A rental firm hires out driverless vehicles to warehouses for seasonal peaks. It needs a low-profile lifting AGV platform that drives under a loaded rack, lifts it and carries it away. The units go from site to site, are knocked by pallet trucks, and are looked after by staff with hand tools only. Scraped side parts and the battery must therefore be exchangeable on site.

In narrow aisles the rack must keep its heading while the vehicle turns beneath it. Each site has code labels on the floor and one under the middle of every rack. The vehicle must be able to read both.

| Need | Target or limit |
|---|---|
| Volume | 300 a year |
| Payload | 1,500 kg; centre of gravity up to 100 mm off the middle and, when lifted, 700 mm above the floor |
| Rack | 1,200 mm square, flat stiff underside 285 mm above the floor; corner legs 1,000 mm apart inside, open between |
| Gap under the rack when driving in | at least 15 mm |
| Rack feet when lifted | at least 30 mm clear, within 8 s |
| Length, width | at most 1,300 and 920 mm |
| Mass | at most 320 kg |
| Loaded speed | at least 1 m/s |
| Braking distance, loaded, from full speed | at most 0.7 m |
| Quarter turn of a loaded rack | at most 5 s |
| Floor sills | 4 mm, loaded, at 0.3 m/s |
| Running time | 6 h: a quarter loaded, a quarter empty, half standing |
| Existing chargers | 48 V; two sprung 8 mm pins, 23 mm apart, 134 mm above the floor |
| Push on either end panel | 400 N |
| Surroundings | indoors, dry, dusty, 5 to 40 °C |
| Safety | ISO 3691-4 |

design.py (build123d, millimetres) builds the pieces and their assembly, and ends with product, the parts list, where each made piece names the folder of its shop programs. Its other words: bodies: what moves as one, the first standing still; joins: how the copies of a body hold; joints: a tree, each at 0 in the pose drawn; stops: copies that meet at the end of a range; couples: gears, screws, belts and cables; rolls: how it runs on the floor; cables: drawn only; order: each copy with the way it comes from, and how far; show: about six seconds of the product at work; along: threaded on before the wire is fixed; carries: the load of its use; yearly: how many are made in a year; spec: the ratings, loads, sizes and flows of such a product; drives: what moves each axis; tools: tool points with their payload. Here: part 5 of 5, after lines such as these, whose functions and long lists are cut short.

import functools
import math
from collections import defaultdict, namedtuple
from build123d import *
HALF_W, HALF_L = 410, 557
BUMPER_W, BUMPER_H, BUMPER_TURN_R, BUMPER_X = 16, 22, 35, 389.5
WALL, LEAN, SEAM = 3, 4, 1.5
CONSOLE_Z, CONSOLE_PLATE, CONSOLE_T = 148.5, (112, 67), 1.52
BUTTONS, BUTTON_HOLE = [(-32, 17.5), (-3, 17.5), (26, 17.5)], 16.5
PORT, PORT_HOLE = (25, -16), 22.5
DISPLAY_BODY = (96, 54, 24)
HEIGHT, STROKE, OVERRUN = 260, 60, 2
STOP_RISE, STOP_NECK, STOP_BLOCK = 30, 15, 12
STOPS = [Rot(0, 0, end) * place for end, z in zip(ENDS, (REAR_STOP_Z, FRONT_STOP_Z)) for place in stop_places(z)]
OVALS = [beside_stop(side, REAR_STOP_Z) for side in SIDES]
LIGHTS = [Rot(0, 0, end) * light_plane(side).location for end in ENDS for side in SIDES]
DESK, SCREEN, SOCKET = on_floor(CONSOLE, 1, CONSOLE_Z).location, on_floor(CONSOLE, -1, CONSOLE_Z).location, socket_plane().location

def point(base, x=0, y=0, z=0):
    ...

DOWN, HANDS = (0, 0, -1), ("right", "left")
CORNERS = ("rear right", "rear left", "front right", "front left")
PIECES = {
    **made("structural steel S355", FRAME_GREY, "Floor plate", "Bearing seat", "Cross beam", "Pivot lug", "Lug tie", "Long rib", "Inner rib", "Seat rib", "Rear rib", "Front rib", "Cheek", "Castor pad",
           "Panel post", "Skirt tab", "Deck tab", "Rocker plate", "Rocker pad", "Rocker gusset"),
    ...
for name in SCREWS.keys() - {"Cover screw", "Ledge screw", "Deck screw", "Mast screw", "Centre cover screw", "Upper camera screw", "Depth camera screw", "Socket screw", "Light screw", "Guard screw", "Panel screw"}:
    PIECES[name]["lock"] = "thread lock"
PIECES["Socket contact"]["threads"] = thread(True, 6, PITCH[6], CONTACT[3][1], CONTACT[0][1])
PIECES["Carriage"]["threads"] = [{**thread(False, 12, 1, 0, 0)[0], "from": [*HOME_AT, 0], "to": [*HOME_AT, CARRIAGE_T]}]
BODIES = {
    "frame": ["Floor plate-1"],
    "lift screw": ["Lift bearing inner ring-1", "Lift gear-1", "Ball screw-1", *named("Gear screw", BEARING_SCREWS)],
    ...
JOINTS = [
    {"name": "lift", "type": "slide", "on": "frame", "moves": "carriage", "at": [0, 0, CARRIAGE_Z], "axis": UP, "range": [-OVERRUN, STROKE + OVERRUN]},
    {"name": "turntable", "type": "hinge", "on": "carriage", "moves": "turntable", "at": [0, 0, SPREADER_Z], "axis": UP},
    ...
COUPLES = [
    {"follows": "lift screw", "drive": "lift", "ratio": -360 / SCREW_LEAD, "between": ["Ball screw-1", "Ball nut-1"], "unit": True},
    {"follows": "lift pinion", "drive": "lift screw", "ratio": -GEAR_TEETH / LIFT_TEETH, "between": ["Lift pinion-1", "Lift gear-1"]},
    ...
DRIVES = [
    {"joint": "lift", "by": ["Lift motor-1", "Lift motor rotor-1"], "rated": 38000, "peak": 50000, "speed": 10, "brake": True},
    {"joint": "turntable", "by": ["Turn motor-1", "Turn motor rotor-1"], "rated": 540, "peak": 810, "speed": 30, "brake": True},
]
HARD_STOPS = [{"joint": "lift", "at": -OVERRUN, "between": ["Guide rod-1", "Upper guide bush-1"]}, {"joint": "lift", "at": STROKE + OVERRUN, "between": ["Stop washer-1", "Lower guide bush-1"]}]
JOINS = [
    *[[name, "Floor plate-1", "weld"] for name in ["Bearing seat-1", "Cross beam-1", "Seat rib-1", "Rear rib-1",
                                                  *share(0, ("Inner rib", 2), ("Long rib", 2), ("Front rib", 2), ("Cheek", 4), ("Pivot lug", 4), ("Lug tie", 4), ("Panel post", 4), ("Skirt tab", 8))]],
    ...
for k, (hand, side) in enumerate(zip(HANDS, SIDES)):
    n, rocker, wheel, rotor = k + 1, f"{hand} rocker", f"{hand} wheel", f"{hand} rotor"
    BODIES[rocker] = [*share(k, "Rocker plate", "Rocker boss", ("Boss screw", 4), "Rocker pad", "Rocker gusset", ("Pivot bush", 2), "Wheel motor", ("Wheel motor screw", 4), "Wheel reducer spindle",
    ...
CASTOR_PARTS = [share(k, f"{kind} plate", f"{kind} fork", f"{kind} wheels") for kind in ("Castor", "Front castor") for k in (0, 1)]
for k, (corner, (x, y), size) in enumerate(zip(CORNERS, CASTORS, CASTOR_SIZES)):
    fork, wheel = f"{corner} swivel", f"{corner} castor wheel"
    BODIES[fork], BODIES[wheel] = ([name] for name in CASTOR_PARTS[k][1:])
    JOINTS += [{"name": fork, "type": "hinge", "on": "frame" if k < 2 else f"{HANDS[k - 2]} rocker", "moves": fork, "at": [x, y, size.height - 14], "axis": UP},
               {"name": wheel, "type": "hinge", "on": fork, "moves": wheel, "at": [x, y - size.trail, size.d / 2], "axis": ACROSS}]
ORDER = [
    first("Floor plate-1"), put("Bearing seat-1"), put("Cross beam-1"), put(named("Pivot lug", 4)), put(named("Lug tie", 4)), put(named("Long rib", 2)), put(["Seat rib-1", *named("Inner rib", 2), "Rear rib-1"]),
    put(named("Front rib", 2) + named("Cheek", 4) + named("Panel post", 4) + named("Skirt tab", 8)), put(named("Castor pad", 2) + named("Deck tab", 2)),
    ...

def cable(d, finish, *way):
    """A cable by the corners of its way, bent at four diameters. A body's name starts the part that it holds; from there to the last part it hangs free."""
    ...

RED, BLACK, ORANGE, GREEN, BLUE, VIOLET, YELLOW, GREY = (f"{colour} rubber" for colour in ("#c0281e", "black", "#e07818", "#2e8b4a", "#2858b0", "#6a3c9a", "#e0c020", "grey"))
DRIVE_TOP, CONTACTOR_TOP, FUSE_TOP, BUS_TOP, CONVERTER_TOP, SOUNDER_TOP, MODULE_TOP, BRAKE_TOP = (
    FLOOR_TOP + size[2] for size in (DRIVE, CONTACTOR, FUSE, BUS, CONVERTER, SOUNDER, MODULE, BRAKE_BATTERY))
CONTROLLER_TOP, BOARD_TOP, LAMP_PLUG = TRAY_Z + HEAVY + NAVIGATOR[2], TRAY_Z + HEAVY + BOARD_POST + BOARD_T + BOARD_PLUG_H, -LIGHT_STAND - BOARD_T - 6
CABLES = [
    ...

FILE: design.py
    # Light bar 1
    cable(4, GREY, point(LIGHTS[0], z=LAMP_PLUG), (258, -476, 102), (258, -396, 102), (258, -396, 164), (12, -396, 164), (12, -428, 164), (12, -428, BOARD_TOP)),
    # Light bar 2
    cable(4, GREY, point(LIGHTS[1], z=LAMP_PLUG), (-258, -476, 102), (-258, -396, 102), (-258, -396, 162), (-42, -396, 162), (-34, -396, 158), (-12, -396, 158), (-12, -428, 158),
          (-12, -428, BOARD_TOP)),
    # CAN to the navigation controller
    cable(4, VIOLET, (42, -428, BOARD_TOP), (42, -428, 184), (-66, -428, 184), (-66, -428, CONTROLLER_TOP)),
    # Emergency stop 1
    cable(4, YELLOW, point(STOPS[0], z=-STOP_NECK - STOP_BLOCK), (268, -436, 162), (268, -414, 162), (268, -414, 194), (234, -414, 194), (220, -424, 194), (198, -424, 194),
          (198, -424, CONTROLLER_TOP)),
    # Emergency stop 2
    cable(4, YELLOW, point(STOPS[1], z=-STOP_NECK - STOP_BLOCK), (-268, -436, 162), (-268, -404, 162), (-2, -404, 162), (26, -404, 190), (72, -404, 190), (96, -424, 190), (118, -424, 190),
          (118, -424, CONTROLLER_TOP)),
    # Rear bumper
    cable(3, YELLOW, (396, -345.5, 40), (396, -332, 40), (324, -332, 40), (324, -332, 180), (324, -370, 180), (198, -370, 180), (198, -370, CONTROLLER_TOP)),
    # Mode button
    cable(3, GREY, point(DESK, *BUTTONS[2], CONSOLE_T - 26), (146, -486, 166), (146, -476, 166), (146, -462, 156), (146, -438, 156), (74, -438, 156), (74, -368, 156), (74, -368, BOARD_TOP)),
    # Reset button
    cable(3, YELLOW, point(DESK, *BUTTONS[1], CONSOLE_T - 26), (118, -492, 166), (118, -482, 166), (118, -464, 180), (118, -430, 180), (118, -430, CONTROLLER_TOP)),
    # Power button
    cable(3, GREY, point(DESK, *BUTTONS[0], CONSOLE_T - 26), (90, -500, 166), (90, -400, 166), (24, -400, 166), (16, -400, 170), (-300, -400, 170), (-300, -290, 170), (-300, -290, CONVERTER_TOP)),
    # Pendant port
    cable(4, GREY, point(DESK, *PORT, CONSOLE_T - 24), (146, -488, 132), (146, -440, 132), (146, -440, 184), (146, -404, 184), (64, -404, 184), (40, -424, 184), (-66, -424, 184),
          (-66, -424, CONTROLLER_TOP)),
    # Display
    cable(4, GREY, point(SCREEN, z=-DISPLAY_BODY[2]), (-122, -496, 148), (-122, -484, 148), (-122, -446, 186), (-122, -422, 186), (-122, -422, CONTROLLER_TOP)),
    # Rear lidar
    cable(4, GREY, (-2, -478, 179.8), (-2, -478, 154), (-70, -478, 154), (-70, -478, 186), (-70, -430, 186), (-70, -430, CONTROLLER_TOP)),
    # Antenna 1
    cable(2, BLACK, point(OVALS[0], z=-WALL - 2), (228, -476, 162), (228, -404, 162), (110, -404, 162), (82, -432, 162), (58, -432, 162), (34, -432, 182), (-66, -432, 182),
          (-66, -432, CONTROLLER_TOP)),
    # Antenna 2
    cable(2, BLACK, point(OVALS[1], z=-WALL - 2), (-228, -476, 162), (-228, -432, 162), (-228, -432, 178), (-198, -432, 178), (-198, -432, CONTROLLER_TOP)),
    # Safety controller to the navigation controller
    cable(4, GREY, (134, -426, CONTROLLER_TOP), (134, -426, 188), (134, -394, 188), (26, -394, 188), (-2, -422, 188), (-70, -422, 188), (-70, -422, CONTROLLER_TOP)),
]

product = {
    "name": "Low-profile lifting AGV, 1500 kg",
    "yearly": 300,
    "pieces": PIECES,
    "bodies": BODIES,
    "joins": JOINS,
    "joints": JOINTS,
    "couples": COUPLES,
    "stops": HARD_STOPS,
    "drives": DRIVES,
    "rolls": {"along": [0, 1, 0], "wheels": [*[[f"{hand} wheel", f"Tyre-{k + 1}"] for k, hand in enumerate(HANDS)], *[[f"{corner} castor wheel", parts[-1]] for corner, parts in zip(CORNERS, CASTOR_PARTS)]]},
    "tools": [{"on": "Lift plate-1", "at": [0, 0, HEIGHT], "payload_kg": 1500}],
    "carries": [{"on": ["Lift plate-1"], "newtons": 14715}],
    "cables": CABLES,
    "order": ORDER,
    "show": [{"move": {"roll": 250}, "seconds": 1.5}, {"move": {"lift": STROKE}, "seconds": 1.5}, {"move": {"turntable": 180}, "seconds": 2},
             {"move": {"roll": 500}, "seconds": 1.5}, {"move": {"lift": 0}, "seconds": 1}],
    "spec": {"size": [2 * HALF_W, 2 * (HALF_L + BUMPER_W), HEIGHT], "grams": 250000, "volts": 48, "run_hours": 6},
}
